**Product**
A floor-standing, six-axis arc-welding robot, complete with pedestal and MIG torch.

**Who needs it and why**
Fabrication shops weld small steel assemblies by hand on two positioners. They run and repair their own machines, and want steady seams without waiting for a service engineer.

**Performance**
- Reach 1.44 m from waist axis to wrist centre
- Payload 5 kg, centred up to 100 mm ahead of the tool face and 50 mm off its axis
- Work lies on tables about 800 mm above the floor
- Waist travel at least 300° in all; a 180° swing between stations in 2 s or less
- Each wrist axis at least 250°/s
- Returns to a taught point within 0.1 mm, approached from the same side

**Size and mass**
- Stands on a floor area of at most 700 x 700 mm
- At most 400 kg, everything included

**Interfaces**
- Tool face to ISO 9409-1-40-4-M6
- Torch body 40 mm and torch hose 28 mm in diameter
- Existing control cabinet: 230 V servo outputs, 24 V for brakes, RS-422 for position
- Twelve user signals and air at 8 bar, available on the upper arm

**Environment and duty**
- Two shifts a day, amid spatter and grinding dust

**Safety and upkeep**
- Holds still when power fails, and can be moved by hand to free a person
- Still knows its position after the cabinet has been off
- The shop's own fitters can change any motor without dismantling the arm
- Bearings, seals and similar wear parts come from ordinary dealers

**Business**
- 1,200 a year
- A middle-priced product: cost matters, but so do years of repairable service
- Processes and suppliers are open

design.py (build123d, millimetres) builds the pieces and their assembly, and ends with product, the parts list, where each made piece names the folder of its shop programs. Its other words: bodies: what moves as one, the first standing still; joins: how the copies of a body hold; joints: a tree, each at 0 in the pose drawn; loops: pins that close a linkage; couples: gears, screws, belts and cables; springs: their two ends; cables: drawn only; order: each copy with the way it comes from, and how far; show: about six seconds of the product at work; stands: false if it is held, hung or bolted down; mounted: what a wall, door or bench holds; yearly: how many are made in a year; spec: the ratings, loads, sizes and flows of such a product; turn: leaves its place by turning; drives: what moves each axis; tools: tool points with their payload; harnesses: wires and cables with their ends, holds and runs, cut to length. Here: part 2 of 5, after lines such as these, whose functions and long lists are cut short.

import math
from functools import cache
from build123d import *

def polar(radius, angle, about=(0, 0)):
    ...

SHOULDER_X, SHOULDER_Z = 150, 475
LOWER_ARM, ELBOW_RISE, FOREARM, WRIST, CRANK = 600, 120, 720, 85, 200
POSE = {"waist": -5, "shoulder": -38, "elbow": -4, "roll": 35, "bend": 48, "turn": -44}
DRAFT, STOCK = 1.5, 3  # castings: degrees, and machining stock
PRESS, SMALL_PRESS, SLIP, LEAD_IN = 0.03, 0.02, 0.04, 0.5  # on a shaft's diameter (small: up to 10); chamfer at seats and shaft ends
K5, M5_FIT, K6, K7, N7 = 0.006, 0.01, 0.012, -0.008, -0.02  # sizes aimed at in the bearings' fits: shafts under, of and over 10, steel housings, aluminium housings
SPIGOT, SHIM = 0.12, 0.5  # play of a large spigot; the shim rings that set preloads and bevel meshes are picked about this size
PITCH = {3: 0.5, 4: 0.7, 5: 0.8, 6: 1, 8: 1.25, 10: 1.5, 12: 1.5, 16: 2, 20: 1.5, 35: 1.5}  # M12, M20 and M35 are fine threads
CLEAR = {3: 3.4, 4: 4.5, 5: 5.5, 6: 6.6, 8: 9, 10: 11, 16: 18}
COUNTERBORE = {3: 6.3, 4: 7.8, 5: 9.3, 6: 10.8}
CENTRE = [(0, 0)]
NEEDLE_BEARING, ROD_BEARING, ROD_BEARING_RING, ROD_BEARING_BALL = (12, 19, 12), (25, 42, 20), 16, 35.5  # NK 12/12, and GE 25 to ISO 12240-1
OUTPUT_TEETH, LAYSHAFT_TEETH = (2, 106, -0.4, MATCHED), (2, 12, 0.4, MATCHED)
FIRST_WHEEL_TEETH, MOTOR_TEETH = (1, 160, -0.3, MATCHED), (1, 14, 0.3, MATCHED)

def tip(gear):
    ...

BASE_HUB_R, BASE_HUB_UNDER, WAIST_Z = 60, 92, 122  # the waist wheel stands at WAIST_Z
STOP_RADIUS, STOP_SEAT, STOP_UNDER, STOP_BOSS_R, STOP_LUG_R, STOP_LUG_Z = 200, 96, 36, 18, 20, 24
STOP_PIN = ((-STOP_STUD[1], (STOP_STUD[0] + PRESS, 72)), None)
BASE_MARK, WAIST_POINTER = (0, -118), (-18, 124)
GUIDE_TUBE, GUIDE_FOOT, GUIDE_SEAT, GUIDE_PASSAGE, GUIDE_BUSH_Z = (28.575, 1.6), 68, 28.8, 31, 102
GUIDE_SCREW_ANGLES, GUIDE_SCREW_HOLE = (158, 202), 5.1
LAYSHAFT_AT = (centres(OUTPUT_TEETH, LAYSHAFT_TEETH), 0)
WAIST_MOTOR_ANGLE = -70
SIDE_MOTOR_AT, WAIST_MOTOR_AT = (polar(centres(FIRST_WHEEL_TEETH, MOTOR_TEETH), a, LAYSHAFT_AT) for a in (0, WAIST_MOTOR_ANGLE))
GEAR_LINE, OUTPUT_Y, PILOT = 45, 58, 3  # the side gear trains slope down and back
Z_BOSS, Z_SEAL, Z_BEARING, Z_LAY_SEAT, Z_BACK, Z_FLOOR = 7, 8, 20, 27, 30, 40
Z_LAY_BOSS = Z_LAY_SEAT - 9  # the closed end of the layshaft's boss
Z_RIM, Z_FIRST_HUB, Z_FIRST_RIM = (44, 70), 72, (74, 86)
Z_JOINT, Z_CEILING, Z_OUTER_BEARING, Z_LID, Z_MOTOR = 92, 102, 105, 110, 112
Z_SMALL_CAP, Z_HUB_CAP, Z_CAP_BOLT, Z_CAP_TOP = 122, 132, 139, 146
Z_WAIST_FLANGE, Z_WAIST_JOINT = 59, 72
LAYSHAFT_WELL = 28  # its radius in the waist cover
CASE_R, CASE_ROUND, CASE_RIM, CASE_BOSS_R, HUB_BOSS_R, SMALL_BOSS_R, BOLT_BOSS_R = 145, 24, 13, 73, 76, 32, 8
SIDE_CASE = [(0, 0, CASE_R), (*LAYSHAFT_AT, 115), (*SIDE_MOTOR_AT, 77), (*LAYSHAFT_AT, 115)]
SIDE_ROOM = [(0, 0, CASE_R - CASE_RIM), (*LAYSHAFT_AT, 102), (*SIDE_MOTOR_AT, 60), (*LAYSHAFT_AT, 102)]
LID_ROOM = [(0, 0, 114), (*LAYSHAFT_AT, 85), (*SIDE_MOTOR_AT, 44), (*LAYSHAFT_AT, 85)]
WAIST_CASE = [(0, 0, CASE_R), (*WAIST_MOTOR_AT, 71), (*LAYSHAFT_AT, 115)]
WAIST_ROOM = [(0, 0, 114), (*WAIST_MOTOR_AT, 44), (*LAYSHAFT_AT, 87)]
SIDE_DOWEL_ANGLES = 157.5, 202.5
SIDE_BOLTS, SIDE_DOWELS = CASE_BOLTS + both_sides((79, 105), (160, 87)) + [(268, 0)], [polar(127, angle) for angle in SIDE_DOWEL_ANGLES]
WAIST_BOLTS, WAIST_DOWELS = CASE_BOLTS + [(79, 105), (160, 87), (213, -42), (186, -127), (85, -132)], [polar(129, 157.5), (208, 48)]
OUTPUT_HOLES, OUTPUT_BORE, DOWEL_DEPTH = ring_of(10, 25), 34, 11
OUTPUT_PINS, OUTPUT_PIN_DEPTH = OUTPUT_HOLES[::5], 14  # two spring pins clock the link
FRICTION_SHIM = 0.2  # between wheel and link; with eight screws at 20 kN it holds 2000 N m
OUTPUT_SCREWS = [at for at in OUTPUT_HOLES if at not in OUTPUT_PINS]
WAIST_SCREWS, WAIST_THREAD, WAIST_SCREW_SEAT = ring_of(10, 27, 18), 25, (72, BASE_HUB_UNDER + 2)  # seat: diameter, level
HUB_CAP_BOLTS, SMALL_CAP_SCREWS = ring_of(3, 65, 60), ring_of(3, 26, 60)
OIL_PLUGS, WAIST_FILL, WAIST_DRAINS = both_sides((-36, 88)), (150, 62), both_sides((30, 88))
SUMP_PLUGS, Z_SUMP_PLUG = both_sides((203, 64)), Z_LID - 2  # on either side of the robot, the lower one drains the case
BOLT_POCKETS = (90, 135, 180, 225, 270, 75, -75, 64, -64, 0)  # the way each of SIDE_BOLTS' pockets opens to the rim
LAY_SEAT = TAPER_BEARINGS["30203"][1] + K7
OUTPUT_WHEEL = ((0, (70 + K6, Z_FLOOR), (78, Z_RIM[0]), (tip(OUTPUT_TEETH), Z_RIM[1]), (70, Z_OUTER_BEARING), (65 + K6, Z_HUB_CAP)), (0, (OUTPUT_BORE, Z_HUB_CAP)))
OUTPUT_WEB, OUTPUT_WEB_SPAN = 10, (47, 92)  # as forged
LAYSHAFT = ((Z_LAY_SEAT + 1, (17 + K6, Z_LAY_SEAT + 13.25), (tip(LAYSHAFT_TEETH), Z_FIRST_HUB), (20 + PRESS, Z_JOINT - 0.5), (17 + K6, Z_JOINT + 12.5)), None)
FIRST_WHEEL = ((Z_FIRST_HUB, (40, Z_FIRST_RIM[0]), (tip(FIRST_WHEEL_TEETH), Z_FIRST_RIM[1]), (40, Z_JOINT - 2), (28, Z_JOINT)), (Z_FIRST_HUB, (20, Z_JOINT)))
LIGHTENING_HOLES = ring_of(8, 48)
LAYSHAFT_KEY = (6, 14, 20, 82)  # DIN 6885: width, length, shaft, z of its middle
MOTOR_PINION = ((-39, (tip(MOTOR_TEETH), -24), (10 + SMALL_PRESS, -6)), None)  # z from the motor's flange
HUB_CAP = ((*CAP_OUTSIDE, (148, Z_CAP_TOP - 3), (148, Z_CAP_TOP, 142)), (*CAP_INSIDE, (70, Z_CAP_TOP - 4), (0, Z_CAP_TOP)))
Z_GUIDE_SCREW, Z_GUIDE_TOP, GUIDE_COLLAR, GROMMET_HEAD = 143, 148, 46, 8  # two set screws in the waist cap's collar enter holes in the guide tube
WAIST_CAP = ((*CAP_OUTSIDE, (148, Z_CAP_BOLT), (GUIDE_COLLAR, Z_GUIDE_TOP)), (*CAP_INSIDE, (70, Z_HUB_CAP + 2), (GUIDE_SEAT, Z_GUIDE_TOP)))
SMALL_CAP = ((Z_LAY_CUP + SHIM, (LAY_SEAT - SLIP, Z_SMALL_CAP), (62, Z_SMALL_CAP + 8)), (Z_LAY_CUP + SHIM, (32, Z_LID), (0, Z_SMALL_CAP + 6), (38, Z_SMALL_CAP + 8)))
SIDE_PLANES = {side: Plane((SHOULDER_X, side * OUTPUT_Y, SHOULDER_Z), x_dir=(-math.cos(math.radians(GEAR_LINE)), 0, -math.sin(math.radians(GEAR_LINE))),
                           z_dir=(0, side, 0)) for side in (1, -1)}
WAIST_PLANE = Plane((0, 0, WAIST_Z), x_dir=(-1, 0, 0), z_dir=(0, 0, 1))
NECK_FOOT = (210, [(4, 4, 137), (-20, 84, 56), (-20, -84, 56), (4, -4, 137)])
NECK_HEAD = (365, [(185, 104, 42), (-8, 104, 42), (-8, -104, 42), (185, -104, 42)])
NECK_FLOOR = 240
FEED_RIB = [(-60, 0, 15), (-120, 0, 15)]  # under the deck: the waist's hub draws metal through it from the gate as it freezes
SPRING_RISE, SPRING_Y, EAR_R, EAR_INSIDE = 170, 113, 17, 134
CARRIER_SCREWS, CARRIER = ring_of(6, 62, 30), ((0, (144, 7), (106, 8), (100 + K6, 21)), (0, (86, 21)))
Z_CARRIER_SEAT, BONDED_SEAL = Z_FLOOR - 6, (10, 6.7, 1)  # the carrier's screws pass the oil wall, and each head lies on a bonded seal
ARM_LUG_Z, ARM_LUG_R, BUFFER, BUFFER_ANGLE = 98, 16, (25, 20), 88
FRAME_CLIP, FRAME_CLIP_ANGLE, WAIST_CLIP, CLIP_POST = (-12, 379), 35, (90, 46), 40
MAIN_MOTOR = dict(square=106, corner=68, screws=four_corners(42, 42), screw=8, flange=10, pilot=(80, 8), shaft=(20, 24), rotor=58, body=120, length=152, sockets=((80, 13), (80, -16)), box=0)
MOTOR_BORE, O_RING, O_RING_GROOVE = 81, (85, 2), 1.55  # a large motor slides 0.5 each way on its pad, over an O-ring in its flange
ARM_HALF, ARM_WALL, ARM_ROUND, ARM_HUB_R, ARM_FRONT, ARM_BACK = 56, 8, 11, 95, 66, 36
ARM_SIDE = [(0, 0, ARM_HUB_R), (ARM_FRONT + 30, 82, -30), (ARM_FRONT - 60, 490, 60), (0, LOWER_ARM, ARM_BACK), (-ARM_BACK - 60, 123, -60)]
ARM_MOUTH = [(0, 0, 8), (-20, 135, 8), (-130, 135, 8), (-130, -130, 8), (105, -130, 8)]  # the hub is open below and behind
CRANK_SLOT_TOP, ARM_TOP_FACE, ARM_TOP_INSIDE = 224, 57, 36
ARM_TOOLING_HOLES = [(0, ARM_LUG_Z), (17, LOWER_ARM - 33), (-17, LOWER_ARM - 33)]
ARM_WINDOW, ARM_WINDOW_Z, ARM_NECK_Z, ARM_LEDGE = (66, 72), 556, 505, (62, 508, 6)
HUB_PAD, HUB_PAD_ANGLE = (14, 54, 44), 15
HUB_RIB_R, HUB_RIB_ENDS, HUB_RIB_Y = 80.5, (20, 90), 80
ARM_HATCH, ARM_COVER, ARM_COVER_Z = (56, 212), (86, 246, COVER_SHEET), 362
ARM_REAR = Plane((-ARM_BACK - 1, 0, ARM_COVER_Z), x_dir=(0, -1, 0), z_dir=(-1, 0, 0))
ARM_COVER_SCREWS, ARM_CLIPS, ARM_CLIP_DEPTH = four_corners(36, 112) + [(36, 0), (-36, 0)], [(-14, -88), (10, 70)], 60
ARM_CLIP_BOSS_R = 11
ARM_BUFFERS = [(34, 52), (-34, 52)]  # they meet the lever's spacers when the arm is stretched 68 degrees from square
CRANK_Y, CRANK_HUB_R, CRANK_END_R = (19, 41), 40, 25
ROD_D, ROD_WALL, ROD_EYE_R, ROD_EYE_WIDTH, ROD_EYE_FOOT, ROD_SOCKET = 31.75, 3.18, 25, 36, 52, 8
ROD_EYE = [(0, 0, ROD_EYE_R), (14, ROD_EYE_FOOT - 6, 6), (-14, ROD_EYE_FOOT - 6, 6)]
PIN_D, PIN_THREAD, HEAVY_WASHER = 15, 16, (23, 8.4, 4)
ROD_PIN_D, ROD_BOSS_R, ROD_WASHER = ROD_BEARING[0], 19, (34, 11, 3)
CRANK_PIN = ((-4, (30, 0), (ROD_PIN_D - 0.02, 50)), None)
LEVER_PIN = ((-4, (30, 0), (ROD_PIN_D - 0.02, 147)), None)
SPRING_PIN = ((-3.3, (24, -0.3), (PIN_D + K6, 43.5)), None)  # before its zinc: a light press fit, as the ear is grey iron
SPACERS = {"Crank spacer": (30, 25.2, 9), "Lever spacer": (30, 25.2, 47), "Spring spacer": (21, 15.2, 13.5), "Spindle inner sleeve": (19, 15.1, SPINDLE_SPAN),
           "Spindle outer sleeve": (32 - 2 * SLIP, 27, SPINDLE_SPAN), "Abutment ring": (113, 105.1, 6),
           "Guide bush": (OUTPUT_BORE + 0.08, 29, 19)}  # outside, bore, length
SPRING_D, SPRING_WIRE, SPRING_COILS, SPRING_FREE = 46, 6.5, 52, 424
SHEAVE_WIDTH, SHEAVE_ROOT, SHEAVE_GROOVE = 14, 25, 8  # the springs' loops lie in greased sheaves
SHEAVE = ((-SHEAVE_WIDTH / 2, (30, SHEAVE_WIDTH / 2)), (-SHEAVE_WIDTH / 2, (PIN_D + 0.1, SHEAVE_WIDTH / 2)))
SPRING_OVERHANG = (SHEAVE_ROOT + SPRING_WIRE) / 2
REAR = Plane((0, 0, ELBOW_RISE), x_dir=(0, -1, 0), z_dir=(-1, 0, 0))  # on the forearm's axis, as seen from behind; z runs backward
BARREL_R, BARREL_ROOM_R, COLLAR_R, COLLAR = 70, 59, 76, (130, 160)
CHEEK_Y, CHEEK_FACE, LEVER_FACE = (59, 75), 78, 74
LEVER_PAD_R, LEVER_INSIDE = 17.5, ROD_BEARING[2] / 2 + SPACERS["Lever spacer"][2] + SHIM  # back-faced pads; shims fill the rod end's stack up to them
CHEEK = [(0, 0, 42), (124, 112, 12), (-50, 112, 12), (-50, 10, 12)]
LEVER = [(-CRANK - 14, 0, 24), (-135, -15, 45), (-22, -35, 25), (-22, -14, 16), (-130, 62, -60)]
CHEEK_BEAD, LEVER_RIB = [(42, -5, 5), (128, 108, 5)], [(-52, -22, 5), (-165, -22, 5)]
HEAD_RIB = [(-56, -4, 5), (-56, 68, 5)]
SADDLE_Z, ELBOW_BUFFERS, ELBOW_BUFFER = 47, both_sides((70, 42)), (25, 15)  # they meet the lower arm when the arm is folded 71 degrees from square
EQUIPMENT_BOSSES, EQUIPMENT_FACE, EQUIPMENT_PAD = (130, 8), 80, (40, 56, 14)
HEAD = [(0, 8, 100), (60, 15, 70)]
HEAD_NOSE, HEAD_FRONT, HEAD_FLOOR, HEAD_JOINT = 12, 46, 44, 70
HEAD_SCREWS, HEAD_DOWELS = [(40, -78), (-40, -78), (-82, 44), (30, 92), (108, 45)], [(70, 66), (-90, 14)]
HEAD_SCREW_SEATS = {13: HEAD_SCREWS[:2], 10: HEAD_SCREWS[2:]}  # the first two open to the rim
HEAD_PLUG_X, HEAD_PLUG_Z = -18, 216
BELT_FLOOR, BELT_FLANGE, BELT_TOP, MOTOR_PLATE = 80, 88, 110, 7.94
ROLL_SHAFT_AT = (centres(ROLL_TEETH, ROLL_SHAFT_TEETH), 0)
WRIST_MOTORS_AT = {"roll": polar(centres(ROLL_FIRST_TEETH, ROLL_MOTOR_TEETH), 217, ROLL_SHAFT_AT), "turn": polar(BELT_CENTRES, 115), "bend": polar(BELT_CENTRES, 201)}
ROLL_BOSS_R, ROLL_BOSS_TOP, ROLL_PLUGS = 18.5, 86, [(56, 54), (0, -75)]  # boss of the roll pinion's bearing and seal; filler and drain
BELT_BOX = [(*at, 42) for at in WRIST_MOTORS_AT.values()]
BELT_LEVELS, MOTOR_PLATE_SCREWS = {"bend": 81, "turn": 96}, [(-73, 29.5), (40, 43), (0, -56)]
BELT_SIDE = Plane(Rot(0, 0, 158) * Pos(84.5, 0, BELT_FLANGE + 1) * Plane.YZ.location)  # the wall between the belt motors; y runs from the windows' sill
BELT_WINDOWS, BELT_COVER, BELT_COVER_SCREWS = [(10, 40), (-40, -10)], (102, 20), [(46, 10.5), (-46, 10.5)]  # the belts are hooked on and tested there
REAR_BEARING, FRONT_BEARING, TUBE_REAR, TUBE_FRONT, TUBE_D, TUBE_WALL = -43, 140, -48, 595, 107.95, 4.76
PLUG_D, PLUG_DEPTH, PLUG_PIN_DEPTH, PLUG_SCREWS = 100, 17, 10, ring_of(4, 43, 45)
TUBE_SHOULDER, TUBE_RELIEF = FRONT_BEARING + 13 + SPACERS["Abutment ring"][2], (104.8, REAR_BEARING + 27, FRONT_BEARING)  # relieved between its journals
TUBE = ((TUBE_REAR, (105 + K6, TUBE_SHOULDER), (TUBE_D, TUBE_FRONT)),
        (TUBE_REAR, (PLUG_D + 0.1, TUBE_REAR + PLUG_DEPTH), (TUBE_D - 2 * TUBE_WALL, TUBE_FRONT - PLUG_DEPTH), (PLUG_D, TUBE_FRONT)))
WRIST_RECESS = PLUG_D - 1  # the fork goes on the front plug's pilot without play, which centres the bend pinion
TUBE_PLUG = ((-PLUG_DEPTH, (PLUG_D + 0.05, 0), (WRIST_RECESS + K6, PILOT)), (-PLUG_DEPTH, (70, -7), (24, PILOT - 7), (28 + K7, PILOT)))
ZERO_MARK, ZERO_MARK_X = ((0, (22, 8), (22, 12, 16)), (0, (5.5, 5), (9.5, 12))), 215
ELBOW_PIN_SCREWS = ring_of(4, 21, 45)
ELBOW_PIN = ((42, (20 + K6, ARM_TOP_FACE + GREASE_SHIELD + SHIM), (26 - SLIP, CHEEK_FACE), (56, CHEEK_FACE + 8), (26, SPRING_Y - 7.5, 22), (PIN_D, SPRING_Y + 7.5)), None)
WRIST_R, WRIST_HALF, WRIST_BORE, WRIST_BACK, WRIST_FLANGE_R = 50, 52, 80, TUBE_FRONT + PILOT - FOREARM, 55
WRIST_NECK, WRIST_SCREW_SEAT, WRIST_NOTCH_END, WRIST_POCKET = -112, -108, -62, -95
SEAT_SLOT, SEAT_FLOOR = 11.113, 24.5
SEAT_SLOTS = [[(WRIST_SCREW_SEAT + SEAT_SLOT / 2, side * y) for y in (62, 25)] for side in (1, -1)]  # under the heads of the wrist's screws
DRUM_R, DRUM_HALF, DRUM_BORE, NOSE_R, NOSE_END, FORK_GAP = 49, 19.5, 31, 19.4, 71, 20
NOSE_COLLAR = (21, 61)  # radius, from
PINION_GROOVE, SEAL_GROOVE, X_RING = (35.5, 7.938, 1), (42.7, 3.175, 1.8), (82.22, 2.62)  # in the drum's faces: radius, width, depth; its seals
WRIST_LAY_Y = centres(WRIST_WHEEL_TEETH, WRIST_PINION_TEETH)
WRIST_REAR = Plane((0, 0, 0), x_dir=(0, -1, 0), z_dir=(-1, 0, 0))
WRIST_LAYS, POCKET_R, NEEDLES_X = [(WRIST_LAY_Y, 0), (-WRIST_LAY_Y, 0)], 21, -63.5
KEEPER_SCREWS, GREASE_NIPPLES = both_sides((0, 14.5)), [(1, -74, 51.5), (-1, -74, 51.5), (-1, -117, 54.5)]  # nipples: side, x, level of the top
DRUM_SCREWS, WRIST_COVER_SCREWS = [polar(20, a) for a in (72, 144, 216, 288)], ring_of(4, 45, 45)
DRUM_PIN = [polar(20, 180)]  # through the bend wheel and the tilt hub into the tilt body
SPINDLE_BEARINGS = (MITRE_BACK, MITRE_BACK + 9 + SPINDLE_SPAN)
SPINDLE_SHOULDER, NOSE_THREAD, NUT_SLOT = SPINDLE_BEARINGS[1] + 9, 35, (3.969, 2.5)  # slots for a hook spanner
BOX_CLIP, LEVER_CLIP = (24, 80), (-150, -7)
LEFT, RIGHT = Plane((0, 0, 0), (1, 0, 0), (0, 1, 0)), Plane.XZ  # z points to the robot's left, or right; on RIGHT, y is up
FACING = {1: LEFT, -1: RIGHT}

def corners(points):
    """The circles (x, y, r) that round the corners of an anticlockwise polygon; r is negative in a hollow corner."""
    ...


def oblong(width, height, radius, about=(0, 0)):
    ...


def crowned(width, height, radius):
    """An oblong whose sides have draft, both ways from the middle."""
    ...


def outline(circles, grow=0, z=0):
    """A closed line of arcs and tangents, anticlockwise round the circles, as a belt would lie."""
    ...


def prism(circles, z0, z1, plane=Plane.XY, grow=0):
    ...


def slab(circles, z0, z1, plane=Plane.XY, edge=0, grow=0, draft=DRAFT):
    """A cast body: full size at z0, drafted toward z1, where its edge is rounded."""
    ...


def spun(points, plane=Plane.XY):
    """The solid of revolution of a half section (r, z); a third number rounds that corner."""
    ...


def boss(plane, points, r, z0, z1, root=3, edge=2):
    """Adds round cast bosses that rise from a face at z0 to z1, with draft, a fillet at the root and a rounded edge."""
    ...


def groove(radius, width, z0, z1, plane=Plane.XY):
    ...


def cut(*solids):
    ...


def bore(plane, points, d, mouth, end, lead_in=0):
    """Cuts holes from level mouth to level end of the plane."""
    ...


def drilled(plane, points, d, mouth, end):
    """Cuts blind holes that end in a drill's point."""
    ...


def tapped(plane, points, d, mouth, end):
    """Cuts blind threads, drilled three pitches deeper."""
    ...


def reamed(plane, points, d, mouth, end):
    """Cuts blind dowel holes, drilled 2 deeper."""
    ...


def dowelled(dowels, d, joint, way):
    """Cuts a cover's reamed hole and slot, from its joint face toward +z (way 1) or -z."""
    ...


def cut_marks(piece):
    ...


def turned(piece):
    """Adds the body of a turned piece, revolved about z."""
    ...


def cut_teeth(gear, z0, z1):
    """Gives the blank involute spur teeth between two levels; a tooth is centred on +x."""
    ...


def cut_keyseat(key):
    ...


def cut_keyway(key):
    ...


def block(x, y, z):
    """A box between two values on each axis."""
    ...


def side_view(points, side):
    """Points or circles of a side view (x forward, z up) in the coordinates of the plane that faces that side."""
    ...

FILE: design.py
def case_room(plane):
    """The oil room of a side gear case, between its bolt bosses. They are slim enough for the wall to feed them."""
    top = Z_JOINT + STOCK + 1
    bosses = [slab([(*end, BOLT_BOSS_R + 1.5) for end in (at, polar(CASE_RIM, angle, at))], Z_FLOOR - 1, top + 1)
              for at, angle in zip(SIDE_BOLTS + SIDE_DOWELS, BOLT_POCKETS + SIDE_DOWEL_ANGLES)]
    return plane.location * (slab(SIDE_ROOM, top, Z_FLOOR, edge=4) - bosses)


@cache
def frame_casting():
    inside, ear = OUTPUT_Y + Z_BACK, (SHOULDER_X, SHOULDER_Z + SPRING_RISE)
    with BuildPart() as neck:
        add(Solid.make_loft([outline(plan, 0, z) for z, plan in (NECK_FOOT, NECK_HEAD)], ruled=True))
        cut(prism(oblong(2 * inside + 8, 400, 14, (0, NECK_FLOOR + 200)), -300, 300, Plane.YZ))
    with BuildPart() as frame:
        add(slab(WAIST_CASE, Z_WAIST_JOINT - STOCK, Z_LID, WAIST_PLANE, edge=7))
        add(neck.part)
        boss(WAIST_PLANE, CENTRE, HUB_BOSS_R - 2, Z_LID - 2, Z_HUB_CAP + STOCK, root=0)
        boss(WAIST_PLANE, [LAYSHAFT_AT], SMALL_BOSS_R, Z_LID, Z_SMALL_CAP + STOCK, root=0)
        boss(WAIST_PLANE, [WAIST_FILL], 13, Z_LID, Z_LID + 7)
        boss(WAIST_PLANE, [WAIST_CLIP], 9, Z_LID, Z_HUB_CAP + 2, root=0, edge=0)
        add(WAIST_PLANE.location * Pos(*WAIST_MOTOR_AT) * Rot(0, 0, WAIST_MOTOR_ANGLE) * motor_pad())
        for side, plane in SIDE_PLANES.items():
            widest = Z_BACK + CASE_ROUND + 6
            add([slab(SIDE_CASE, widest, Z_JOINT + STOCK, plane), slab(SIDE_CASE, widest, Z_BACK, plane, edge=CASE_ROUND)])
            boss(plane, CENTRE, CASE_BOSS_R, Z_BACK, Z_BOSS - (STOCK if side < 0 else 0))
            boss(plane, [LAYSHAFT_AT], 30, Z_BACK, Z_LAY_BOSS, edge=5)
            ear_side = [(*ear, EAR_R), (ear[0] - 22, ear[1] - 40, 10), (ear[0] + 22, ear[1] - 40, 10)]
            add(slab(side_view(ear_side, side), EAR_INSIDE, OUTPUT_Y + Z_JOINT + STOCK, FACING[side]))
            cut(case_room(plane), slab([(0, 0, 42)], Z_FLOOR + 1, 0, plane))
        cut(slab(WAIST_ROOM, Z_WAIST_JOINT - STOCK - 1, Z_CEILING, WAIST_PLANE, edge=5))
        add([lay_bearing_collar(WAIST_PLANE), slab([(0, 0, 53)], Z_CEILING + 1, Z_JOINT + 1, WAIST_PLANE, edge=2)])  # the second holds the seal under the top bearing
        add(slab(FEED_RIB, Z_CEILING + 1, Z_JOINT + 2, WAIST_PLANE, edge=3))
        cut(slab([(0, 0, 41)], Z_JOINT, Z_CAP_TOP, WAIST_PLANE), slab([(*WAIST_MOTOR_AT, 36)], Z_CEILING - 1, Z_SMALL_CAP, WAIST_PLANE),
            slab([(*LAYSHAFT_AT, 16)], Z_JOINT, Z_HUB_CAP, WAIST_PLANE))
    return frame.part


def motor_pad():
    return slab(oblong(MAIN_MOTOR["square"], MAIN_MOTOR["square"], 18), Z_LID - 8, Z_MOTOR + STOCK)


def machine_output_side(plane):
    """Seats of the output bearing, its seal and the layshaft's bearing."""
    bore(plane, CENTRE, 100, Z_FLOOR, Z_BEARING, LEAD_IN)
    bore(plane, CENTRE, 90, Z_BEARING, 0, LEAD_IN)
    bore(plane, [LAYSHAFT_AT], LAY_SEAT, Z_FLOOR, Z_LAY_SEAT, LEAD_IN)
    bore(plane, [LAYSHAFT_AT], 32, Z_LAY_SEAT, Z_LAY_SEAT - 2)


def machine_motor_side(plane, motor_at, motor_angle):
    """Faces, seats and threads for the two bearing caps and the motor."""
    motor = Plane(plane.location * Pos(*motor_at) * Rot(0, 0, motor_angle))
    cut(prism(oblong(MAIN_MOTOR["square"], MAIN_MOTOR["square"], 18), Z_MOTOR, Z_MOTOR + 5, motor, grow=0.5))
    bore(motor, CENTRE, MOTOR_BORE, Z_MOTOR, Z_JOINT, LEAD_IN)
    bore(plane, CENTRE, 2 * HUB_BOSS_R + 4, Z_HUB_CAP + 5, Z_HUB_CAP)
    bore(plane, CENTRE, 90, Z_HUB_CAP, Z_JOINT, LEAD_IN)
    tapped(plane, HUB_CAP_BOLTS, 8, Z_HUB_CAP, Z_HUB_CAP - 16)
    bore(plane, [LAYSHAFT_AT], 2 * SMALL_BOSS_R + 4, Z_SMALL_CAP + 5, Z_SMALL_CAP)
    bore(plane, [LAYSHAFT_AT], LAY_SEAT, Z_SMALL_CAP, Z_JOINT - 4, LEAD_IN)
    tapped(plane.shift_origin(plane.from_local_coords(LAYSHAFT_AT)), SMALL_CAP_SCREWS, 4, Z_SMALL_CAP, Z_SMALL_CAP - 10)
    tapped(motor, MAIN_MOTOR["screws"], 8, Z_MOTOR, Z_MOTOR - 12.5)


def buffer_points():
    return [polar(ARM_LUG_Z, 90 + way * BUFFER_ANGLE, (SHOULDER_X, SHOULDER_Z)) for way in (1, -1)]


@cache
def make_frame():
    with BuildPart() as frame:
        add(frame_casting())
        for side, plane in SIDE_PLANES.items():
            bore(plane, CENTRE, 700, Z_JOINT + 5, Z_JOINT) if side < 0 else cut(block((-80, 300), (OUTPUT_Y + Z_JOINT, 160), (NECK_FLOOR, 700)))
            machine_output_side(plane)
            tapped(plane, SIDE_BOLTS, 8, Z_JOINT, Z_JOINT - 18)
            drilled(plane, SIDE_DOWELS, 8, Z_JOINT, Z_JOINT - DOWEL_DEPTH)
            bore(FACING[side], side_view(buffer_points(), side), 10, OUTPUT_Y + Z_FLOOR + 1, OUTPUT_Y + Z_BACK - 1)
            bore(FACING[side], side_view([(SHOULDER_X, SHOULDER_Z + SPRING_RISE)], side), PIN_D, OUTPUT_Y + Z_JOINT, EAR_INSIDE - 1)
        bore(LEFT, side_view([FRAME_CLIP], 1), 6, OUTPUT_Y + Z_FLOOR + 1, OUTPUT_Y + Z_BACK - 1)
        bore(SIDE_PLANES[-1], CENTRE, 2 * CASE_BOSS_R + 3, 0, Z_BOSS)  # seat of the bearing carrier
        bore(SIDE_PLANES[-1], CARRIER_SCREWS, 11, Z_FLOOR + 1, Z_CARRIER_SEAT)
        bore(SIDE_PLANES[-1], CARRIER_SCREWS, CLEAR[6], Z_FLOOR, 0)
        bore(WAIST_PLANE, CENTRE, 600, Z_WAIST_JOINT - 5, Z_WAIST_JOINT)
        tapped(WAIST_PLANE, WAIST_BOLTS, 8, Z_WAIST_JOINT, Z_WAIST_JOINT + 16)
        reamed(WAIST_PLANE, WAIST_DOWELS, 8, Z_WAIST_JOINT, Z_WAIST_JOINT + 10)
        machine_motor_side(WAIST_PLANE, WAIST_MOTOR_AT, WAIST_MOTOR_ANGLE)
        bore(WAIST_PLANE, [WAIST_CLIP], 28, Z_HUB_CAP + 3, Z_HUB_CAP)
        bore(WAIST_PLANE, [WAIST_CLIP], 6, Z_HUB_CAP, Z_CEILING - 1)
        bore(WAIST_PLANE, [WAIST_FILL], 28, Z_LID + 8, Z_LID + 5)
        bore(WAIST_PLANE, [WAIST_FILL], 12, Z_LID + 6, Z_CEILING - 1)
        cut_marks("Frame")
    return frame.part


def lay_bearing_collar(plane):
    return slab([(*LAYSHAFT_AT, 30)], Z_CEILING + 1, Z_JOINT + 1, plane, edge=2)


@cache
def gear_cover_casting():
    with BuildPart() as cover:
        add(slab(SIDE_CASE, Z_JOINT - STOCK, Z_LID, edge=13, grow=-2))
        add(spun([(0, Z_LID - 1), (124, Z_LID - 1), (HUB_BOSS_R + 0.4, Z_SMALL_CAP - 2, 6), (HUB_BOSS_R, Z_HUB_CAP + STOCK), (0, Z_HUB_CAP + STOCK)]))
        boss(Plane.XY, [LAYSHAFT_AT], SMALL_BOSS_R, Z_LID - 1, Z_SMALL_CAP + STOCK, root=0)
        boss(Plane.XY, OIL_PLUGS, 13, Z_LID - 1, Z_SMALL_CAP, root=0)
        cut(*[slab([(*at, 9.8), (*polar(30, angle, at), 13)], Z_SMALL_CAP, Z_CEILING + 1.5, edge=2) for at, angle in zip(SIDE_BOLTS, BOLT_POCKETS)])
        add(Pos(*SIDE_MOTOR_AT) * motor_pad())
        cut(slab(LID_ROOM, Z_JOINT - STOCK - 1, Z_CEILING, edge=4, draft=3))
        add(lay_bearing_collar(Plane.XY))
        cut(slab([(0, 0, 41)], Z_CEILING - 1, Z_CAP_TOP, draft=3), slab([(*SIDE_MOTOR_AT, 36)], Z_CEILING - 1, Z_SMALL_CAP, draft=3))
    return cover.part


@cache
def make_gear_cover():
    with BuildPart() as cover:
        add(gear_cover_casting())
        bore(Plane.XY, CENTRE, 700, Z_JOINT - 5, Z_JOINT)
        machine_motor_side(Plane.XY, SIDE_MOTOR_AT, 0)
        bore(Plane.XY, SIDE_BOLTS, 18, Z_SMALL_CAP, Z_CEILING)
        bore(Plane.XY, SIDE_BOLTS, CLEAR[8], Z_CEILING, Z_JOINT)
        dowelled(SIDE_DOWELS, 8, Z_JOINT, 1)
        bore(Plane.XY, OIL_PLUGS, 20, Z_SMALL_CAP + 1, Z_SMALL_CAP - 2)
        bore(Plane.XY, OIL_PLUGS, 12, Z_SMALL_CAP, Z_CEILING - 1)
        bore(Plane.XY, SUMP_PLUGS, 20, Z_SMALL_CAP, Z_SUMP_PLUG)
        bore(Plane.XY, SUMP_PLUGS, 12, Z_SUMP_PLUG, Z_JOINT)
    return cover.part


@cache
def waist_cover_casting():
    with BuildPart() as cover:
        add(slab(WAIST_CASE, Z_WAIST_JOINT + STOCK, Z_WAIST_FLANGE, edge=5))
        add(spun([(0, Z_WAIST_FLANGE + 2), (132, Z_WAIST_FLANGE + 2), (120, Z_BACK, 12), (80, Z_BACK, 4), (72, Z_BOSS, 6), (0, Z_BOSS)]))
        add(slab([(*LAYSHAFT_AT, LAYSHAFT_WELL + 8)], Z_WAIST_FLANGE + 2, Z_LAY_BOSS, edge=8))
        boss(Plane.XY, [(STOP_RADIUS, 0)], STOP_LUG_R, Z_WAIST_FLANGE, STOP_LUG_Z, edge=4)
        add(slab([(*WAIST_POINTER, 7), (WAIST_POINTER[0], WAIST_POINTER[1] - 12, 7)], Z_WAIST_FLANGE + 2, Z_BOSS + 1, edge=2))  # rib over the base's pad
        cut(slab([(0, 0, 113)], Z_WAIST_JOINT + STOCK + 1, Z_FLOOR, edge=4, draft=2), slab([(*LAYSHAFT_AT, LAYSHAFT_WELL)], Z_WAIST_JOINT + STOCK + 1, Z_FLOOR, edge=3, draft=2))
        cut(slab([(0, 0, 42)], Z_FLOOR + 1, 0, draft=3))
    return cover.part


@cache
def make_waist_cover():
    with BuildPart() as cover:
        add(waist_cover_casting())
        bore(Plane.XY, CENTRE, 600, Z_WAIST_JOINT + 5, Z_WAIST_JOINT)
        machine_output_side(Plane.XY)
        bore(Plane.XY, WAIST_BOLTS, 17, Z_BACK - 1, Z_WAIST_FLANGE + 2)
        bore(Plane.XY, WAIST_BOLTS, CLEAR[8], Z_WAIST_FLANGE, Z_WAIST_JOINT)
        dowelled(WAIST_DOWELS, 8, Z_WAIST_JOINT, -1)
        bore(Plane.XY, WAIST_DRAINS, 20, Z_BACK - 3, Z_BACK + 2)
        bore(Plane.XY, WAIST_DRAINS, 12, Z_BACK, Z_FLOOR + 1)
        cut_marks("Waist cover")
    return cover.part


@cache
def lower_arm_skin():
    with BuildPart() as arm:
        add([slab(ARM_SIDE, 0, way * ARM_HALF, RIGHT, edge=ARM_ROUND) for way in (1, -1)])
        boss(LEFT, CENTRE, 52, ARM_HALF, OUTPUT_Y + PILOT + STOCK)
        boss(RIGHT, CENTRE, 74, ARM_HALF, ARM_TOP_FACE + STOCK, root=0)
        for side, plane in FACING.items():
            boss(plane, side_view([(0, ARM_LUG_Z)], side), ARM_LUG_R - 0.5, ARM_HALF, OUTPUT_Y + Z_BACK - 4)
            boss(plane, side_view([(0, LOWER_ARM)], side), 28, ARM_HALF - 8, ARM_TOP_FACE + STOCK, root=0, edge=0)
        add([slab([ARM_LEDGE], 0, way * (ARM_HALF - ARM_ROUND), RIGHT, edge=3) for way in (1, -1)])  # under the window
        add(Rot(0, -HUB_PAD_ANGLE, 0) * slab(oblong(*HUB_PAD[:2], 4, (ARM_HUB_R - 4, 0)), 0, HUB_PAD[2], RIGHT, edge=2))
        low, high = ((*polar(HUB_RIB_R, angle), 4) for angle in HUB_RIB_ENDS)
        add(slab(side_view([low, (0, 0, HUB_RIB_R + 3.9), high, (0, 0, 4.1 - HUB_RIB_R)], 1), ARM_HALF - 2, HUB_RIB_Y, LEFT, edge=2))
        seat = slab(oblong(ARM_COVER[0] + 4, ARM_COVER[1] + 7, 10), -6, STOCK + 1, ARM_REAR)  # of the cover
        add([(seat & slab(oblong(20, ARM_COVER[1] + 5, 2.5, (ARM_REAR.origin.X - STOCK + 10, ARM_COVER_Z)), 0, way * ARM_HALF, RIGHT)).solid() for way in (1, -1)])
    return arm.part


@cache
def lower_arm_room():
    """The hollow of the lower arm, with its mouth, crank slot, hatch and window."""
    half = ARM_HALF - ARM_WALL
    with BuildPart() as room:
        add([slab(ARM_SIDE, 0, way * half, RIGHT, edge=4, grow=-ARM_WALL + 1) for way in (1, -1)])
        add([slab(corners(ARM_MOUTH), 0, way * (half - 1), RIGHT, edge=3) for way in (1, -1)])
        add(prism(oblong(72, 120, 10, (9, CRANK_SLOT_TOP - 60 - ARM_COVER_Z)), -20, 45, ARM_REAR))
        add(prism(oblong(*ARM_HATCH, 12), -20, 45, ARM_REAR))
        add(prism(oblong(*ARM_WINDOW, 10, (0, ARM_WINDOW_Z)), 20, 100, Plane.YZ))
        add(prism(oblong(74, 170, 10, (0, ARM_NECK_Z + 85)), -82, 16, Plane.YZ))
        cut(slab([(0, 0, 44)], ARM_HALF, OUTPUT_Y - 18, LEFT, edge=4, draft=20), slab([(0, 0, 78)], ARM_HALF, ARM_TOP_FACE - 14, RIGHT, edge=2, draft=20))
        cut(*[slab(side_view([(0, LOWER_ARM, 30)], side), ARM_HALF, ARM_TOP_INSIDE, plane, edge=2, draft=5) for side, plane in FACING.items()])
        cut(*[slab([(*at, ARM_CLIP_BOSS_R)], -ARM_BACK - ARM_FRONT, 2 - ARM_CLIP_DEPTH, ARM_REAR, draft=4) for at in ARM_CLIPS])
        add(slab([(0, 0, 60)], 30, ARM_HALF + 30, RIGHT))
    return room.part


@cache
def lower_arm_casting():
    return lower_arm_skin() - lower_arm_room()


@cache
def make_lower_arm():
    with BuildPart() as arm:
        add(lower_arm_casting())
        bore(LEFT, CENTRE, 110, OUTPUT_Y + 10, OUTPUT_Y + PILOT)
        bore(LEFT, CENTRE, 70 + SLIP, OUTPUT_Y + PILOT, OUTPUT_Y - FRICTION_SHIM, LEAD_IN)
        bore(LEFT, OUTPUT_SCREWS, 8, OUTPUT_Y, OUTPUT_Y - 19)
        bore(LEFT, OUTPUT_PINS, 10, OUTPUT_Y, OUTPUT_Y - 19)
        bore(LEFT, CENTRE, 30, OUTPUT_Y, OUTPUT_Y - 19)
        bore(RIGHT, CENTRE, 152, ARM_TOP_FACE + 5, ARM_TOP_FACE)
        bore(RIGHT, CENTRE, 125 + N7, ARM_TOP_FACE, ARM_TOP_FACE - 15, LEAD_IN)
        for side, plane in FACING.items():
            pivot = side_view([(0, LOWER_ARM)], side)
            bore(plane, pivot, 60, ARM_TOP_FACE + 5, ARM_TOP_FACE)
            bore(plane, pivot, 42, ARM_TOP_FACE, ARM_TOP_FACE - 15, LEAD_IN)
            bore(plane, pivot, 35, ARM_TOP_FACE, ARM_TOP_FACE - 17)  # a closed room for grease
        bore(RIGHT, ARM_TOOLING_HOLES, 6, 100, -100)
        cut(prism(oblong(ARM_COVER[0] + 8, ARM_COVER[1] + 10, 10), 0, STOCK + 1, ARM_REAR))
        bore(ARM_REAR, ARM_COVER_SCREWS, 4, 0, -12)
        bore(ARM_REAR, ARM_BUFFERS, 6, 0, -12)
        bore(ARM_REAR, ARM_CLIPS, 20, 4 - ARM_CLIP_DEPTH, -ARM_CLIP_DEPTH)
        tapped(ARM_REAR, ARM_CLIPS, 5, -ARM_CLIP_DEPTH, -ARM_CLIP_DEPTH - 10)
        cut_marks("Lower arm")
    return arm.part


@cache
def crank_casting():
    """z points to the robot's right."""
    with BuildPart() as crank:
        add(slab([(0, 0, CRANK_HUB_R + 3), (-CRANK, 0, CRANK_END_R)], CRANK_Y[0] - 2, CRANK_Y[1] - 2, edge=3))
        boss(Plane.XY, CENTRE, CRANK_HUB_R - 1.5, CRANK_Y[1] - 2, OUTPUT_Y + PILOT + 2, root=0, edge=0)
        boss(Plane.XY, [(-CRANK, 0)], ROD_BOSS_R, CRANK_Y[1] - 2, CRANK_Y[1] + 2, root=0, edge=0)
        cut(slab([(-72, 0, 23), (-CRANK + 46, 0, 14)], CRANK_Y[1], CRANK_Y[0] + 10, edge=4, draft=8))
        cut(slab([(0, 0, 16)], OUTPUT_Y + 10, CRANK_Y[0] - 3, draft=2))
    return crank.part


@cache
def make_crank():
    with BuildPart() as crank:
        add(crank_casting())
        bore(Plane.XY, CENTRE, 500, 0, CRANK_Y[0])
        bore(Plane.XY, CENTRE, 90, OUTPUT_Y + 10, OUTPUT_Y + PILOT)
        bore(Plane.XY, CENTRE, 70 + SLIP, OUTPUT_Y + PILOT, OUTPUT_Y - FRICTION_SHIM, LEAD_IN)
        tapped(Plane.XY, OUTPUT_SCREWS, 8, OUTPUT_Y, OUTPUT_Y - 21)
        drilled(Plane.XY, OUTPUT_PINS, 10, OUTPUT_Y, OUTPUT_Y - OUTPUT_PIN_DEPTH)
        bore(Plane.XY, [(-CRANK, 0)], 2 * ROD_BOSS_R + 4, CRANK_Y[1] + 5, CRANK_Y[1])
        bore(Plane.XY, [(-CRANK, 0)], ROD_PIN_D, CRANK_Y[1], CRANK_Y[0])
    return crank.part

@cache
def elbow_housing_skin():
    front = -COLLAR[1] - STOCK
    with BuildPart() as housing:
        add(spun([(0, HEAD_FRONT), (BARREL_R, HEAD_FRONT), (BARREL_R, -COLLAR[0] + 4, 4), (COLLAR_R, -COLLAR[0] - 2, 4), (COLLAR_R, front), (0, front)], REAR))
        head = Solid.make_loft([outline(HEAD, grow, z) for grow, z in ((0, HEAD_JOINT + STOCK), (0, HEAD_FRONT), (-15, HEAD_FRONT - 10), (-26, HEAD_NOSE), (-64, HEAD_NOSE - 4))], ruled=True)
        add(REAR.location * head.fillet(6, [e for e in head.edges() if abs(e.center().Z - HEAD_FRONT) < 1e-4]))
        add(prism(corners([(-40, SADDLE_Z, 4), (88, SADDLE_Z, 10), (128, 100, 4), (-40, 100, 4)]), -CHEEK_Y[0] - 1, CHEEK_Y[0] + 1, RIGHT))  # saddle between the cheeks
        add(slab(oblong(34, 34, 9, (HEAD_PLUG_X, 0)), ELBOW_RISE + 60, HEAD_PLUG_Z, edge=3))
        for side, plane in FACING.items():
            add(slab(side_view(CHEEK, side), *CHEEK_Y, plane, edge=5))
            add(slab(side_view(LEVER, side), CHEEK_Y[0], CHEEK_Y[1] - 3, plane, edge=4))
            add(slab(side_view(CHEEK_BEAD, side), CHEEK_Y[1] - 6, CHEEK_FACE + 1, plane, edge=3))
            add(slab(side_view(LEVER_RIB, side), CHEEK_Y[1] - 6, CHEEK_Y[1] + 1, plane, edge=3))
            add(slab(side_view(HEAD_RIB, side), CHEEK_Y[1] - 8, CHEEK_FACE + 1, plane, edge=3))
            add([slab(side_view(oblong(*EQUIPMENT_PAD, (x, ELBOW_RISE)), side), BARREL_R - 8, EQUIPMENT_FACE - 2.5, plane, edge=3) for x in EQUIPMENT_BOSSES])
            boss(plane, [(-CRANK, 0)], LEVER_PAD_R, CHEEK_Y[0], LEVER_INSIDE - 2, root=0, edge=0)
            boss(plane, CENTRE, 31, CHEEK_Y[1], CHEEK_FACE + 2, root=0, edge=0)
            boss(plane, [(-CRANK, 0)], ROD_BOSS_R, CHEEK_Y[1] - 3, LEVER_FACE + 2, root=0, edge=0)
            boss(plane, side_view([(x, ELBOW_RISE) for x in EQUIPMENT_BOSSES], side), 12, BARREL_R - 5, EQUIPMENT_FACE + 2, root=0, edge=0)
    return housing.part


@cache
def elbow_housing_room():
    with BuildPart() as room:
        add(prism([(0, 0, BARREL_ROOM_R)], -COLLAR[1] - 40, HEAD_JOINT, REAR))
        add(slab([(0, 0, 83), (*ROLL_SHAFT_AT, 33)], HEAD_JOINT + STOCK + 1, HEAD_FLOOR, REAR, edge=2))
        add(prism(oblong(124, 58, 12, (0, -34)), -84, 4, REAR))
    return room.part


@cache
def elbow_housing_casting():
    return elbow_housing_skin() - elbow_housing_room()


@cache
def make_elbow_housing():
    with BuildPart() as housing:
        add(elbow_housing_casting())
        bore(REAR, CENTRE, 2 * COLLAR_R + 4, -COLLAR[1] - 5, -COLLAR[1])
        bore(REAR, CENTRE, 130, -COLLAR[1], -FRONT_BEARING, LEAD_IN)
        cut(prism(HEAD, HEAD_JOINT, HEAD_JOINT + 5, REAR, grow=2))
        bore(REAR, CENTRE, 130, HEAD_FLOOR, -REAR_BEARING - 13, LEAD_IN)
        bore(REAR, CENTRE, 125, HEAD_FLOOR, -REAR_BEARING - 25)
        bore(REAR, [ROLL_SHAFT_AT], 22, HEAD_FLOOR, HEAD_FLOOR - 7, LEAD_IN)
        bore(REAR, [ROLL_SHAFT_AT], 17, HEAD_FLOOR, HEAD_FLOOR - 8)
        tapped(REAR, HEAD_SCREWS, 5, HEAD_JOINT, HEAD_JOINT - 11)
        reamed(REAR, HEAD_DOWELS, 5, HEAD_JOINT, HEAD_JOINT - 8)
        for side, plane in FACING.items():
            pads = side_view([(x, ELBOW_RISE) for x in EQUIPMENT_BOSSES], side)
            bore(plane, CENTRE, 66, CHEEK_FACE + 4, CHEEK_FACE)
            bore(plane, CENTRE, 26, CHEEK_FACE, CHEEK_Y[0] - 1, LEAD_IN)
            bore(plane, ELBOW_PIN_SCREWS + side_view([LEVER_CLIP], side), 5, CHEEK_FACE, CHEEK_Y[0] - 1)
            bore(plane, [(-CRANK, 0)], 2 * ROD_BOSS_R + 4, LEVER_FACE + 4, LEVER_FACE)
            bore(plane, [(-CRANK, 0)], 2 * LEVER_PAD_R + 4, LEVER_INSIDE - 4, LEVER_INSIDE)
            bore(plane, [(-CRANK, 0)], ROD_PIN_D, LEVER_FACE, LEVER_INSIDE - 1)
            bore(plane, pads, 28, EQUIPMENT_FACE + 4, EQUIPMENT_FACE)
            bore(plane, pads, 8, EQUIPMENT_FACE, BARREL_ROOM_R - 2)
        bore(Plane.XY, ELBOW_BUFFERS, 6, SADDLE_Z, SADDLE_Z + 11)
        tapped(Plane.XY, [(HEAD_PLUG_X, 0)], 8, HEAD_PLUG_Z, HEAD_PLUG_Z - 14)  # takes a lifting eye
        cut_marks("Elbow housing")
    return housing.part


@cache
def belt_housing_casting():
    with BuildPart() as housing:
        add(slab(HEAD, HEAD_JOINT - STOCK, BELT_FLANGE, edge=6))
        add(slab(BELT_BOX, HEAD_JOINT - STOCK, BELT_TOP + STOCK, grow=1))
        cut(slab(BELT_BOX, BELT_TOP + STOCK + 1, BELT_FLOOR - 1, edge=3, grow=-13, draft=2), slab([(0, 0, 45)], BELT_TOP + STOCK + 1, BELT_FLOOR - 1, edge=2, draft=2))
        boss(Plane.XY, [WRIST_MOTORS_AT["roll"]], ROLL_BOSS_R, BELT_FLOOR - 1, ROLL_BOSS_TOP, root=0)
    return housing.part


@cache
def make_belt_housing():
    with BuildPart() as housing:
        add(belt_housing_casting())
        bore(Plane.XY, CENTRE, 400, HEAD_JOINT - 5, HEAD_JOINT)
        bore(Plane.XY, CENTRE, 400, BELT_TOP + 5, BELT_TOP)
        bore(Plane.XY, [ROLL_SHAFT_AT], 22, HEAD_JOINT, HEAD_JOINT + 7, LEAD_IN)
        bore(Plane.XY, [ROLL_SHAFT_AT], 17, HEAD_JOINT, HEAD_JOINT + 7.5)
        bore(Plane.XY, CENTRE + [WRIST_MOTORS_AT["roll"]], 26, HEAD_JOINT, ROLL_BOSS_TOP, LEAD_IN)
        bore(Plane.XY, [WRIST_MOTORS_AT["roll"]], 28 + N7, HEAD_JOINT, HEAD_JOINT + 7, LEAD_IN)
        bore(Plane.XY, ROLL_PLUGS, 20, BELT_TOP, BELT_FLANGE - 2)
        bore(Plane.XY, ROLL_PLUGS, 12, BELT_FLANGE, HEAD_JOINT)
        cut(*[BELT_SIDE.location * block(span, (0, 30), depth) for span, depth in [((-60, 60), (0, 8))] + [(window, (-15, 0)) for window in BELT_WINDOWS]])
        bore(BELT_SIDE, BELT_COVER_SCREWS, 4, 0, -15)
        for d, points in HEAD_SCREW_SEATS.items():
            bore(Plane.XY, points, d, BELT_FLANGE + 1, BELT_FLANGE - 7)
        bore(Plane.XY, HEAD_SCREWS, CLEAR[5], BELT_FLANGE, HEAD_JOINT)
        dowelled(HEAD_DOWELS, 5, HEAD_JOINT, 1)
        tapped(Plane.XY, MOTOR_PLATE_SCREWS, 6, BELT_TOP, BELT_TOP - 14)
    return housing.part


@cache
def wrist_fork_casting():
    back = -WRIST_BACK + PILOT - 0.5 + STOCK
    with BuildPart() as fork:
        add(prism([(0, 0, WRIST_R)], -60, 60, RIGHT))
        add(WRIST_REAR.location * Solid.make_loft([outline(crowned(106, 106, 49), 0, -WRIST_NECK + 1), outline(crowned(100, 96, 30))], ruled=True))
        add(spun([(0, back + 1), (WRIST_FLANGE_R, back + 1), (WRIST_FLANGE_R, -WRIST_NECK + 1, 3), (WRIST_FLANGE_R - 5, -WRIST_NECK - 4), (0, -WRIST_NECK - 4)], WRIST_REAR))
        add(Part() + [slab(oblong(2 * back, 2 * (WRIST_HALF + STOCK) + 0.1, 1.5), 0, way * 60, draft=1.2) for way in (1, -1)], mode=Mode.INTERSECT)
        cut(prism([(0, 0, WRIST_BORE / 2 - STOCK)], -70, 70, RIGHT))
        for way in (1, -1):
            cut(slab(oblong(120, 2 * FORK_GAP - 3, 5, (12, 0)), way * 60, 0))
            nose_room = slab(oblong(60, 2 * FORK_GAP + 5, 6, (-24, 0)), way * 60, way * 28, edge=3) & block((-60, -11), (-40, 40), (-70, 70))
            cut(nose_room - prism([(0, 0, WRIST_R - 2)], -70, 70, RIGHT))  # for the nose at full bend; it leaves the seals' tracks whole
            length = WRIST_NOTCH_END - WRIST_SCREW_SEAT
            cut(*[slab(oblong(length - 1, 50, 5, (WRIST_SCREW_SEAT + length / 2 + 1, side * 45)), way * 60, way * (SEAT_FLOOR - 0.5), edge=3) for side in (1, -1)])
    return fork.part


@cache
def make_wrist_fork():
    with BuildPart() as fork:
        add(wrist_fork_casting())
        for plane in FACING.values():
            bore(plane, CENTRE, 2 * WRIST_R + 2, WRIST_HALF + 5, WRIST_HALF)
            bore(plane, CENTRE, WRIST_BORE, WRIST_HALF, 0, LEAD_IN)
            tapped(plane, WRIST_COVER_SCREWS, 3, WRIST_HALF, WRIST_HALF - 8)
        for side, x, _ in GREASE_NIPPLES:
            bore(FACING[side], [(x, 0)], 6, WRIST_FLANGE_R + 1, WRIST_LAY_Y)
        bore(RIGHT, CENTRE, 2 * WRIST_R + 1, FORK_GAP, -FORK_GAP)
        bore(WRIST_REAR, CENTRE, 120, -WRIST_BACK + 10, -WRIST_BACK + PILOT - 0.5)
        bore(WRIST_REAR, CENTRE, WRIST_RECESS, -WRIST_BACK + PILOT - 0.5, -WRIST_BACK, LEAD_IN)
        cut(prism([(*at, POCKET_R) for at in WRIST_LAYS], -WRIST_BACK, -WRIST_POCKET, WRIST_REAR))
        bore(WRIST_REAR, WRIST_LAYS, 26, -WRIST_POCKET, -WRIST_POCKET - 8, LEAD_IN)
        bore(WRIST_REAR, WRIST_LAYS, 22, -WRIST_POCKET, -NEEDLES_X)
        bore(WRIST_REAR, WRIST_LAYS, NEEDLE_BEARING[1] + N7, -NEEDLES_X, -NEEDLES_X - NEEDLE_BEARING[2])
        bore(WRIST_REAR, WRIST_LAYS, NEEDLE_BEARING[0] + 1, -NEEDLES_X, 30)
        tapped(WRIST_REAR, KEEPER_SCREWS, 4, -WRIST_POCKET, -WRIST_POCKET - 10)
        bore(WRIST_REAR, CENTRE, 14, -WRIST_POCKET, -WRIST_POCKET - 5)
        bore(WRIST_REAR, CENTRE, 11, -WRIST_POCKET, -WRIST_POCKET - 7)
        cut(*[prism([(*at, SEAT_SLOT / 2) for at in slot], way * SEAT_FLOOR, way * 60) for slot in SEAT_SLOTS for way in (1, -1)])
        bore(WRIST_REAR, PLUG_SCREWS, CLEAR[6], -WRIST_BACK, -WRIST_SCREW_SEAT - 2)
        cut_marks("Wrist fork")
    return fork.part


@cache
def tilt_body_casting():
    with BuildPart() as body:
        add([slab([(0, 0, DRUM_R)], 0, way * (DRUM_HALF + 2), RIGHT) for way in (1, -1)])
        collar, start = NOSE_COLLAR
        add(spun([(0, 30), (NOSE_R, 30), (NOSE_R, start - 2), (collar, start), (collar, NOSE_END + 2), (0, NOSE_END + 3)], Plane.YZ))
    return body.part


@cache
def make_tilt_body():
    with BuildPart() as body:
        add(tilt_body_casting())
        for plane in FACING.values():
            bore(plane, CENTRE, 110, DRUM_HALF + 5, DRUM_HALF)
            bore(plane, CENTRE, DRUM_BORE, DRUM_HALF, -1, LEAD_IN)
            cut(*[groove(radius, width, DRUM_HALF - depth, DRUM_HALF + 1, plane) for radius, width, depth in (PINION_GROOVE, SEAL_GROOVE)])
        tapped(LEFT, DRUM_SCREWS, 5, DRUM_HALF, DRUM_HALF - 11)
        tapped(RIGHT, DRUM_SCREWS, 4, DRUM_HALF, DRUM_HALF - 9.5)
        drilled(LEFT, DRUM_PIN, 5, DRUM_HALF, DRUM_HALF - 9)
        bore(Plane.YZ, CENTRE, 50, NOSE_END + 5, NOSE_END)
        bore(Plane.YZ, CENTRE, NOSE_THREAD, NOSE_END, SPINDLE_SHOULDER + 1)
        bore(Plane.YZ, CENTRE, NOSE_THREAD - PITCH[NOSE_THREAD], NOSE_END, SPINDLE_SHOULDER - 1.5)
        bore(Plane.YZ, CENTRE, 32 + N7, SPINDLE_SHOULDER - 1.5, SPINDLE_BEARINGS[0] - SHIM)
        bore(Plane.YZ, CENTRE, 30, NOSE_END, 2)
        cut_marks("Tilt body")
    return body.part


# ================================================================ gears, shafts and other turned pieces
@cache
def make_turned(piece):
    """A piece that is only turned."""
    with BuildPart() as part:
        turned(piece)
    return part.part


@cache
def make_gear(piece, teeth, z0, z1):
    """A turned blank with teeth between two levels."""
    with BuildPart() as gear:
        turned(piece)
        cut_teeth(teeth, z0, z1)
    return gear.part


def output_web_recesses():
    middle, (inner, outer) = sum(Z_RIM) / 2, OUTPUT_WEB_SPAN
    return [spun([(inner, middle + way * OUTPUT_WEB / 2, 6), (outer, middle + way * OUTPUT_WEB / 2, 6), (outer + 2.5, middle + way * 20), (inner - 2.5, middle + way * 20)]) for way in (1, -1)]


@cache
def make_output_wheel():
    with BuildPart() as wheel:
        turned(OUTPUT_WHEEL)
        cut(*output_web_recesses())
        bore(Plane.XY, OUTPUT_SCREWS, CLEAR[8], 0, Z_HUB_CAP)
        drilled(Plane.XY, OUTPUT_PINS, 10, 0, OUTPUT_PIN_DEPTH)
        cut_teeth(OUTPUT_TEETH, *Z_RIM)
    return wheel.part


@cache
def make_waist_wheel():
    """The output wheel's forging and teeth, with its end tapped for the base's screws."""
    with BuildPart() as wheel:
        turned(OUTPUT_WHEEL)
        cut(*output_web_recesses())
        tapped(Plane.XY, WAIST_SCREWS, 10, 0, WAIST_THREAD)
        cut_teeth(OUTPUT_TEETH, *Z_RIM)
    return wheel.part


@cache
def make_layshaft():
    with BuildPart() as shaft:
        turned(LAYSHAFT)
        cut_keyseat(LAYSHAFT_KEY)
        cut_teeth(LAYSHAFT_TEETH, *toothed(LAYSHAFT, LAYSHAFT_TEETH))
    return shaft.part


@cache
def make_first_wheel():
    with BuildPart() as wheel:
        turned(FIRST_WHEEL)
        cut_keyway(LAYSHAFT_KEY)
        bore(Plane.XY, LIGHTENING_HOLES, 25, *Z_FIRST_RIM)
        cut_teeth(FIRST_WHEEL_TEETH, *Z_FIRST_RIM)
    return wheel.part


def make_motor_pinion():
    return make_gear(MOTOR_PINION, MOTOR_TEETH, *toothed(MOTOR_PINION, MOTOR_TEETH))


def toothed(piece, teeth):
    """From where to where a blank has its tip diameter."""
    levels = [piece[0][0]] + [step[1] for step in piece[0][1:]]
    return next(levels[k:k + 2] for k, step in enumerate(piece[0][1:]) if step[0] == tip(teeth))


@cache
def make_hub_cap():
    with BuildPart() as cap:
        turned(HUB_CAP)
        bore(Plane.XY, HUB_CAP_BOLTS, 25, Z_CAP_TOP, Z_CAP_BOLT)
        bore(Plane.XY, HUB_CAP_BOLTS, CLEAR[8], Z_CAP_BOLT, Z_HUB_CAP)
    return cap.part


def guide_screw_planes():
    return set_screw_planes(Z_GUIDE_SCREW, GUIDE_SCREW_ANGLES)


@cache
def make_waist_cap():
    with BuildPart() as cap:
        turned(WAIST_CAP)
        bore(Plane.XY, HUB_CAP_BOLTS, CLEAR[8], Z_CAP_BOLT, Z_HUB_CAP)
        for plane in guide_screw_planes():
            bore(plane, CENTRE, 5, GUIDE_COLLAR, 0)
    return cap.part


def counterbored(points, d, top, seat, bottom):
    """Cuts holes along z for sunk cap screws."""
    bore(Plane.XY, points, COUNTERBORE[d], top, seat)
    bore(Plane.XY, points, CLEAR[d], seat, bottom)


@cache
def make_small_cap():
    with BuildPart() as cap:
        turned(SMALL_CAP)
        counterbored(SMALL_CAP_SCREWS, 4, Z_SMALL_CAP + 8, Z_SMALL_CAP + 4, Z_SMALL_CAP)
    return cap.part


def make_guide_bush():
    return make_turned(spacer("Guide bush"))


@cache
def make_guide_tube():
    """It turns with the frame. Its foot is cut aslant, long toward the guide arm on +x and open where the harness leaves."""
    (d, wall), foot = GUIDE_TUBE, Plane((0, 0, GUIDE_FOOT), z_dir=(1, 0, 1))
    with BuildPart() as tube:
        with BuildSketch(Plane.XY):
            Circle(d / 2)
            Circle(d / 2 - wall, mode=Mode.SUBTRACT)
        extrude(amount=WAIST_Z + Z_GUIDE_TOP)
        split(bisect_by=foot)
        for plane in guide_screw_planes():
            bore(Plane(WAIST_PLANE.location * plane.location), CENTRE, GUIDE_SCREW_HOLE, d, 0)
    return tube.part


@cache
def make_bearing_carrier():
    with BuildPart() as carrier:
        turned(CARRIER)
        bore(Plane.XY, CARRIER_SCREWS, 6, 0, 7)
    return carrier.part


def make_stop_pin():
    return make_turned(STOP_PIN)


def end_of(piece):
    return piece[0][-1][1]


@cache
def headed_pin(piece, screw=8):
    """A pivot pin, tapped for the screw that holds it."""
    with BuildPart() as pin:
        turned(piece)
        tapped(Plane.XY, CENTRE, screw, end_of(piece), end_of(piece) - 2 * screw)
    return pin.part


def make_crank_pin():
    return headed_pin(CRANK_PIN, 10)


def make_lever_pin():
    return headed_pin(LEVER_PIN, 10)


def make_spring_pin():
    return headed_pin(SPRING_PIN)


@cache
def make_elbow_pin():
    with BuildPart() as pin:
        add(headed_pin(ELBOW_PIN))
        counterbored(ELBOW_PIN_SCREWS, 5, CHEEK_FACE + 8, CHEEK_FACE + 3, CHEEK_FACE)
    return pin.part


def sleeve(outside, inside, length):
    return (0, (outside, length)), (0, (inside, length))


def spacer(name):
    return sleeve(*SPACERS[name])


def make_abutment_ring():
    return make_turned(spacer("Abutment ring"))


def make_crank_spacer():
    return make_turned(spacer("Crank spacer"))


def make_lever_spacer():
    return make_turned(spacer("Lever spacer"))


def make_spring_spacer():
    return make_turned(spacer("Spring spacer"))


def make_spindle_inner_sleeve():
    return make_turned(spacer("Spindle inner sleeve"))


def make_spindle_outer_sleeve():
    return make_turned(spacer("Spindle outer sleeve"))


@cache
def make_spring_sheave():
    with BuildPart() as sheave:
        turned(SHEAVE)
        cut(Solid.make_torus((SHEAVE_ROOT + SHEAVE_GROOVE) / 2, SHEAVE_GROOVE / 2))
    return sheave.part


def spring_span(shoulder):
    """From pivot to pivot."""
    return math.dist(polar(LOWER_ARM, 90 - shoulder), (0, SPRING_RISE))


SPRING_FITTED = spring_span(POSE["shoulder"]) + 2 * SPRING_OVERHANG


@cache
def make_balancing_spring():
    """A tension spring with a loop at each end; its length is from wire centre to wire centre."""
    mean = SPRING_D - SPRING_WIRE
    with BuildPart() as spring:
        with BuildSketch(Plane.XY.offset(mean - SPRING_WIRE / 2)):
            Circle(SPRING_D / 2)
            Circle(SPRING_D / 2 - SPRING_WIRE, mode=Mode.SUBTRACT)
        extrude(amount=SPRING_FITTED - 2 * mean + SPRING_WIRE)
        for z, way in ((mean / 2, 1), (SPRING_FITTED - mean / 2, -1)):
            wire = Face(outline([(mean / 2, 0, SPRING_WIRE / 2 - 0.02)], 0, z))
            extrude(wire, mean / 2, dir=(0, 0, way))
            revolve(wire, Axis((0, 0, z), (0, way, 0)), 245)
        add(prism([(0, 0, SPRING_D)], 0, SPRING_FITTED), mode=Mode.INTERSECT)
    return spring.part


def rod_eye_forging():
    return Part() + [slab(ROD_EYE, 0, way * ROD_EYE_WIDTH / 2, edge=2, draft=5) for way in (1, -1)]


@cache
def make_rod_eye():
    """z is the pin's axis; the tube lies toward +y."""
    half = ROD_EYE_WIDTH / 2
    with BuildPart() as eye:
        add(rod_eye_forging())
        bore(Plane.XY, CENTRE, ROD_BEARING[1] + N7, half, -ROD_BEARING_RING / 2, LEAD_IN)
        bore(Plane.XY, CENTRE, ROD_BEARING[1] - 5, half, -half)
        bore(LEFT, CENTRE, ROD_D + 0.25, ROD_EYE_FOOT, ROD_EYE_FOOT - ROD_SOCKET)
    return eye.part


@cache
def make_rod_tube():
    with BuildPart() as tube:
        with BuildSketch(Plane.XY.offset(ROD_EYE_FOOT - ROD_SOCKET)):
            Circle(ROD_D / 2)
            Circle(ROD_D / 2 - ROD_WALL, mode=Mode.SUBTRACT)
        extrude(amount=LOWER_ARM - 2 * (ROD_EYE_FOOT - ROD_SOCKET))
    return tube.part


@cache
def make_forearm_tube():
    """z points forward, x down."""
    with BuildPart() as tube:
        turned(TUBE)
        d, start, end = TUBE_RELIEF
        cut(spun([(d / 2, start + 2), (d / 2 + 0.2, start), (d / 2 + 0.2, end), (d / 2, end - 2)]))
        bore(RIGHT, [(0, TUBE_REAR + PLUG_PIN_DEPTH), (0, TUBE_FRONT - PLUG_PIN_DEPTH)], 5, 60, -60)
        bore(Plane.YZ, [(0, ZERO_MARK_X)], 5, -60, -40)
        cut_marks("Forearm tube")
    return tube.part


@cache
def make_tube_plug():
    with BuildPart() as plug:
        turned(TUBE_PLUG)
        tapped(Plane.XY, PLUG_SCREWS, 6, PILOT, PILOT - 13)
        bore(RIGHT, [(0, -PLUG_PIN_DEPTH)], 5, 60, -60)
    return plug.part


def make_zero_mark():
    return make_turned(ZERO_MARK)
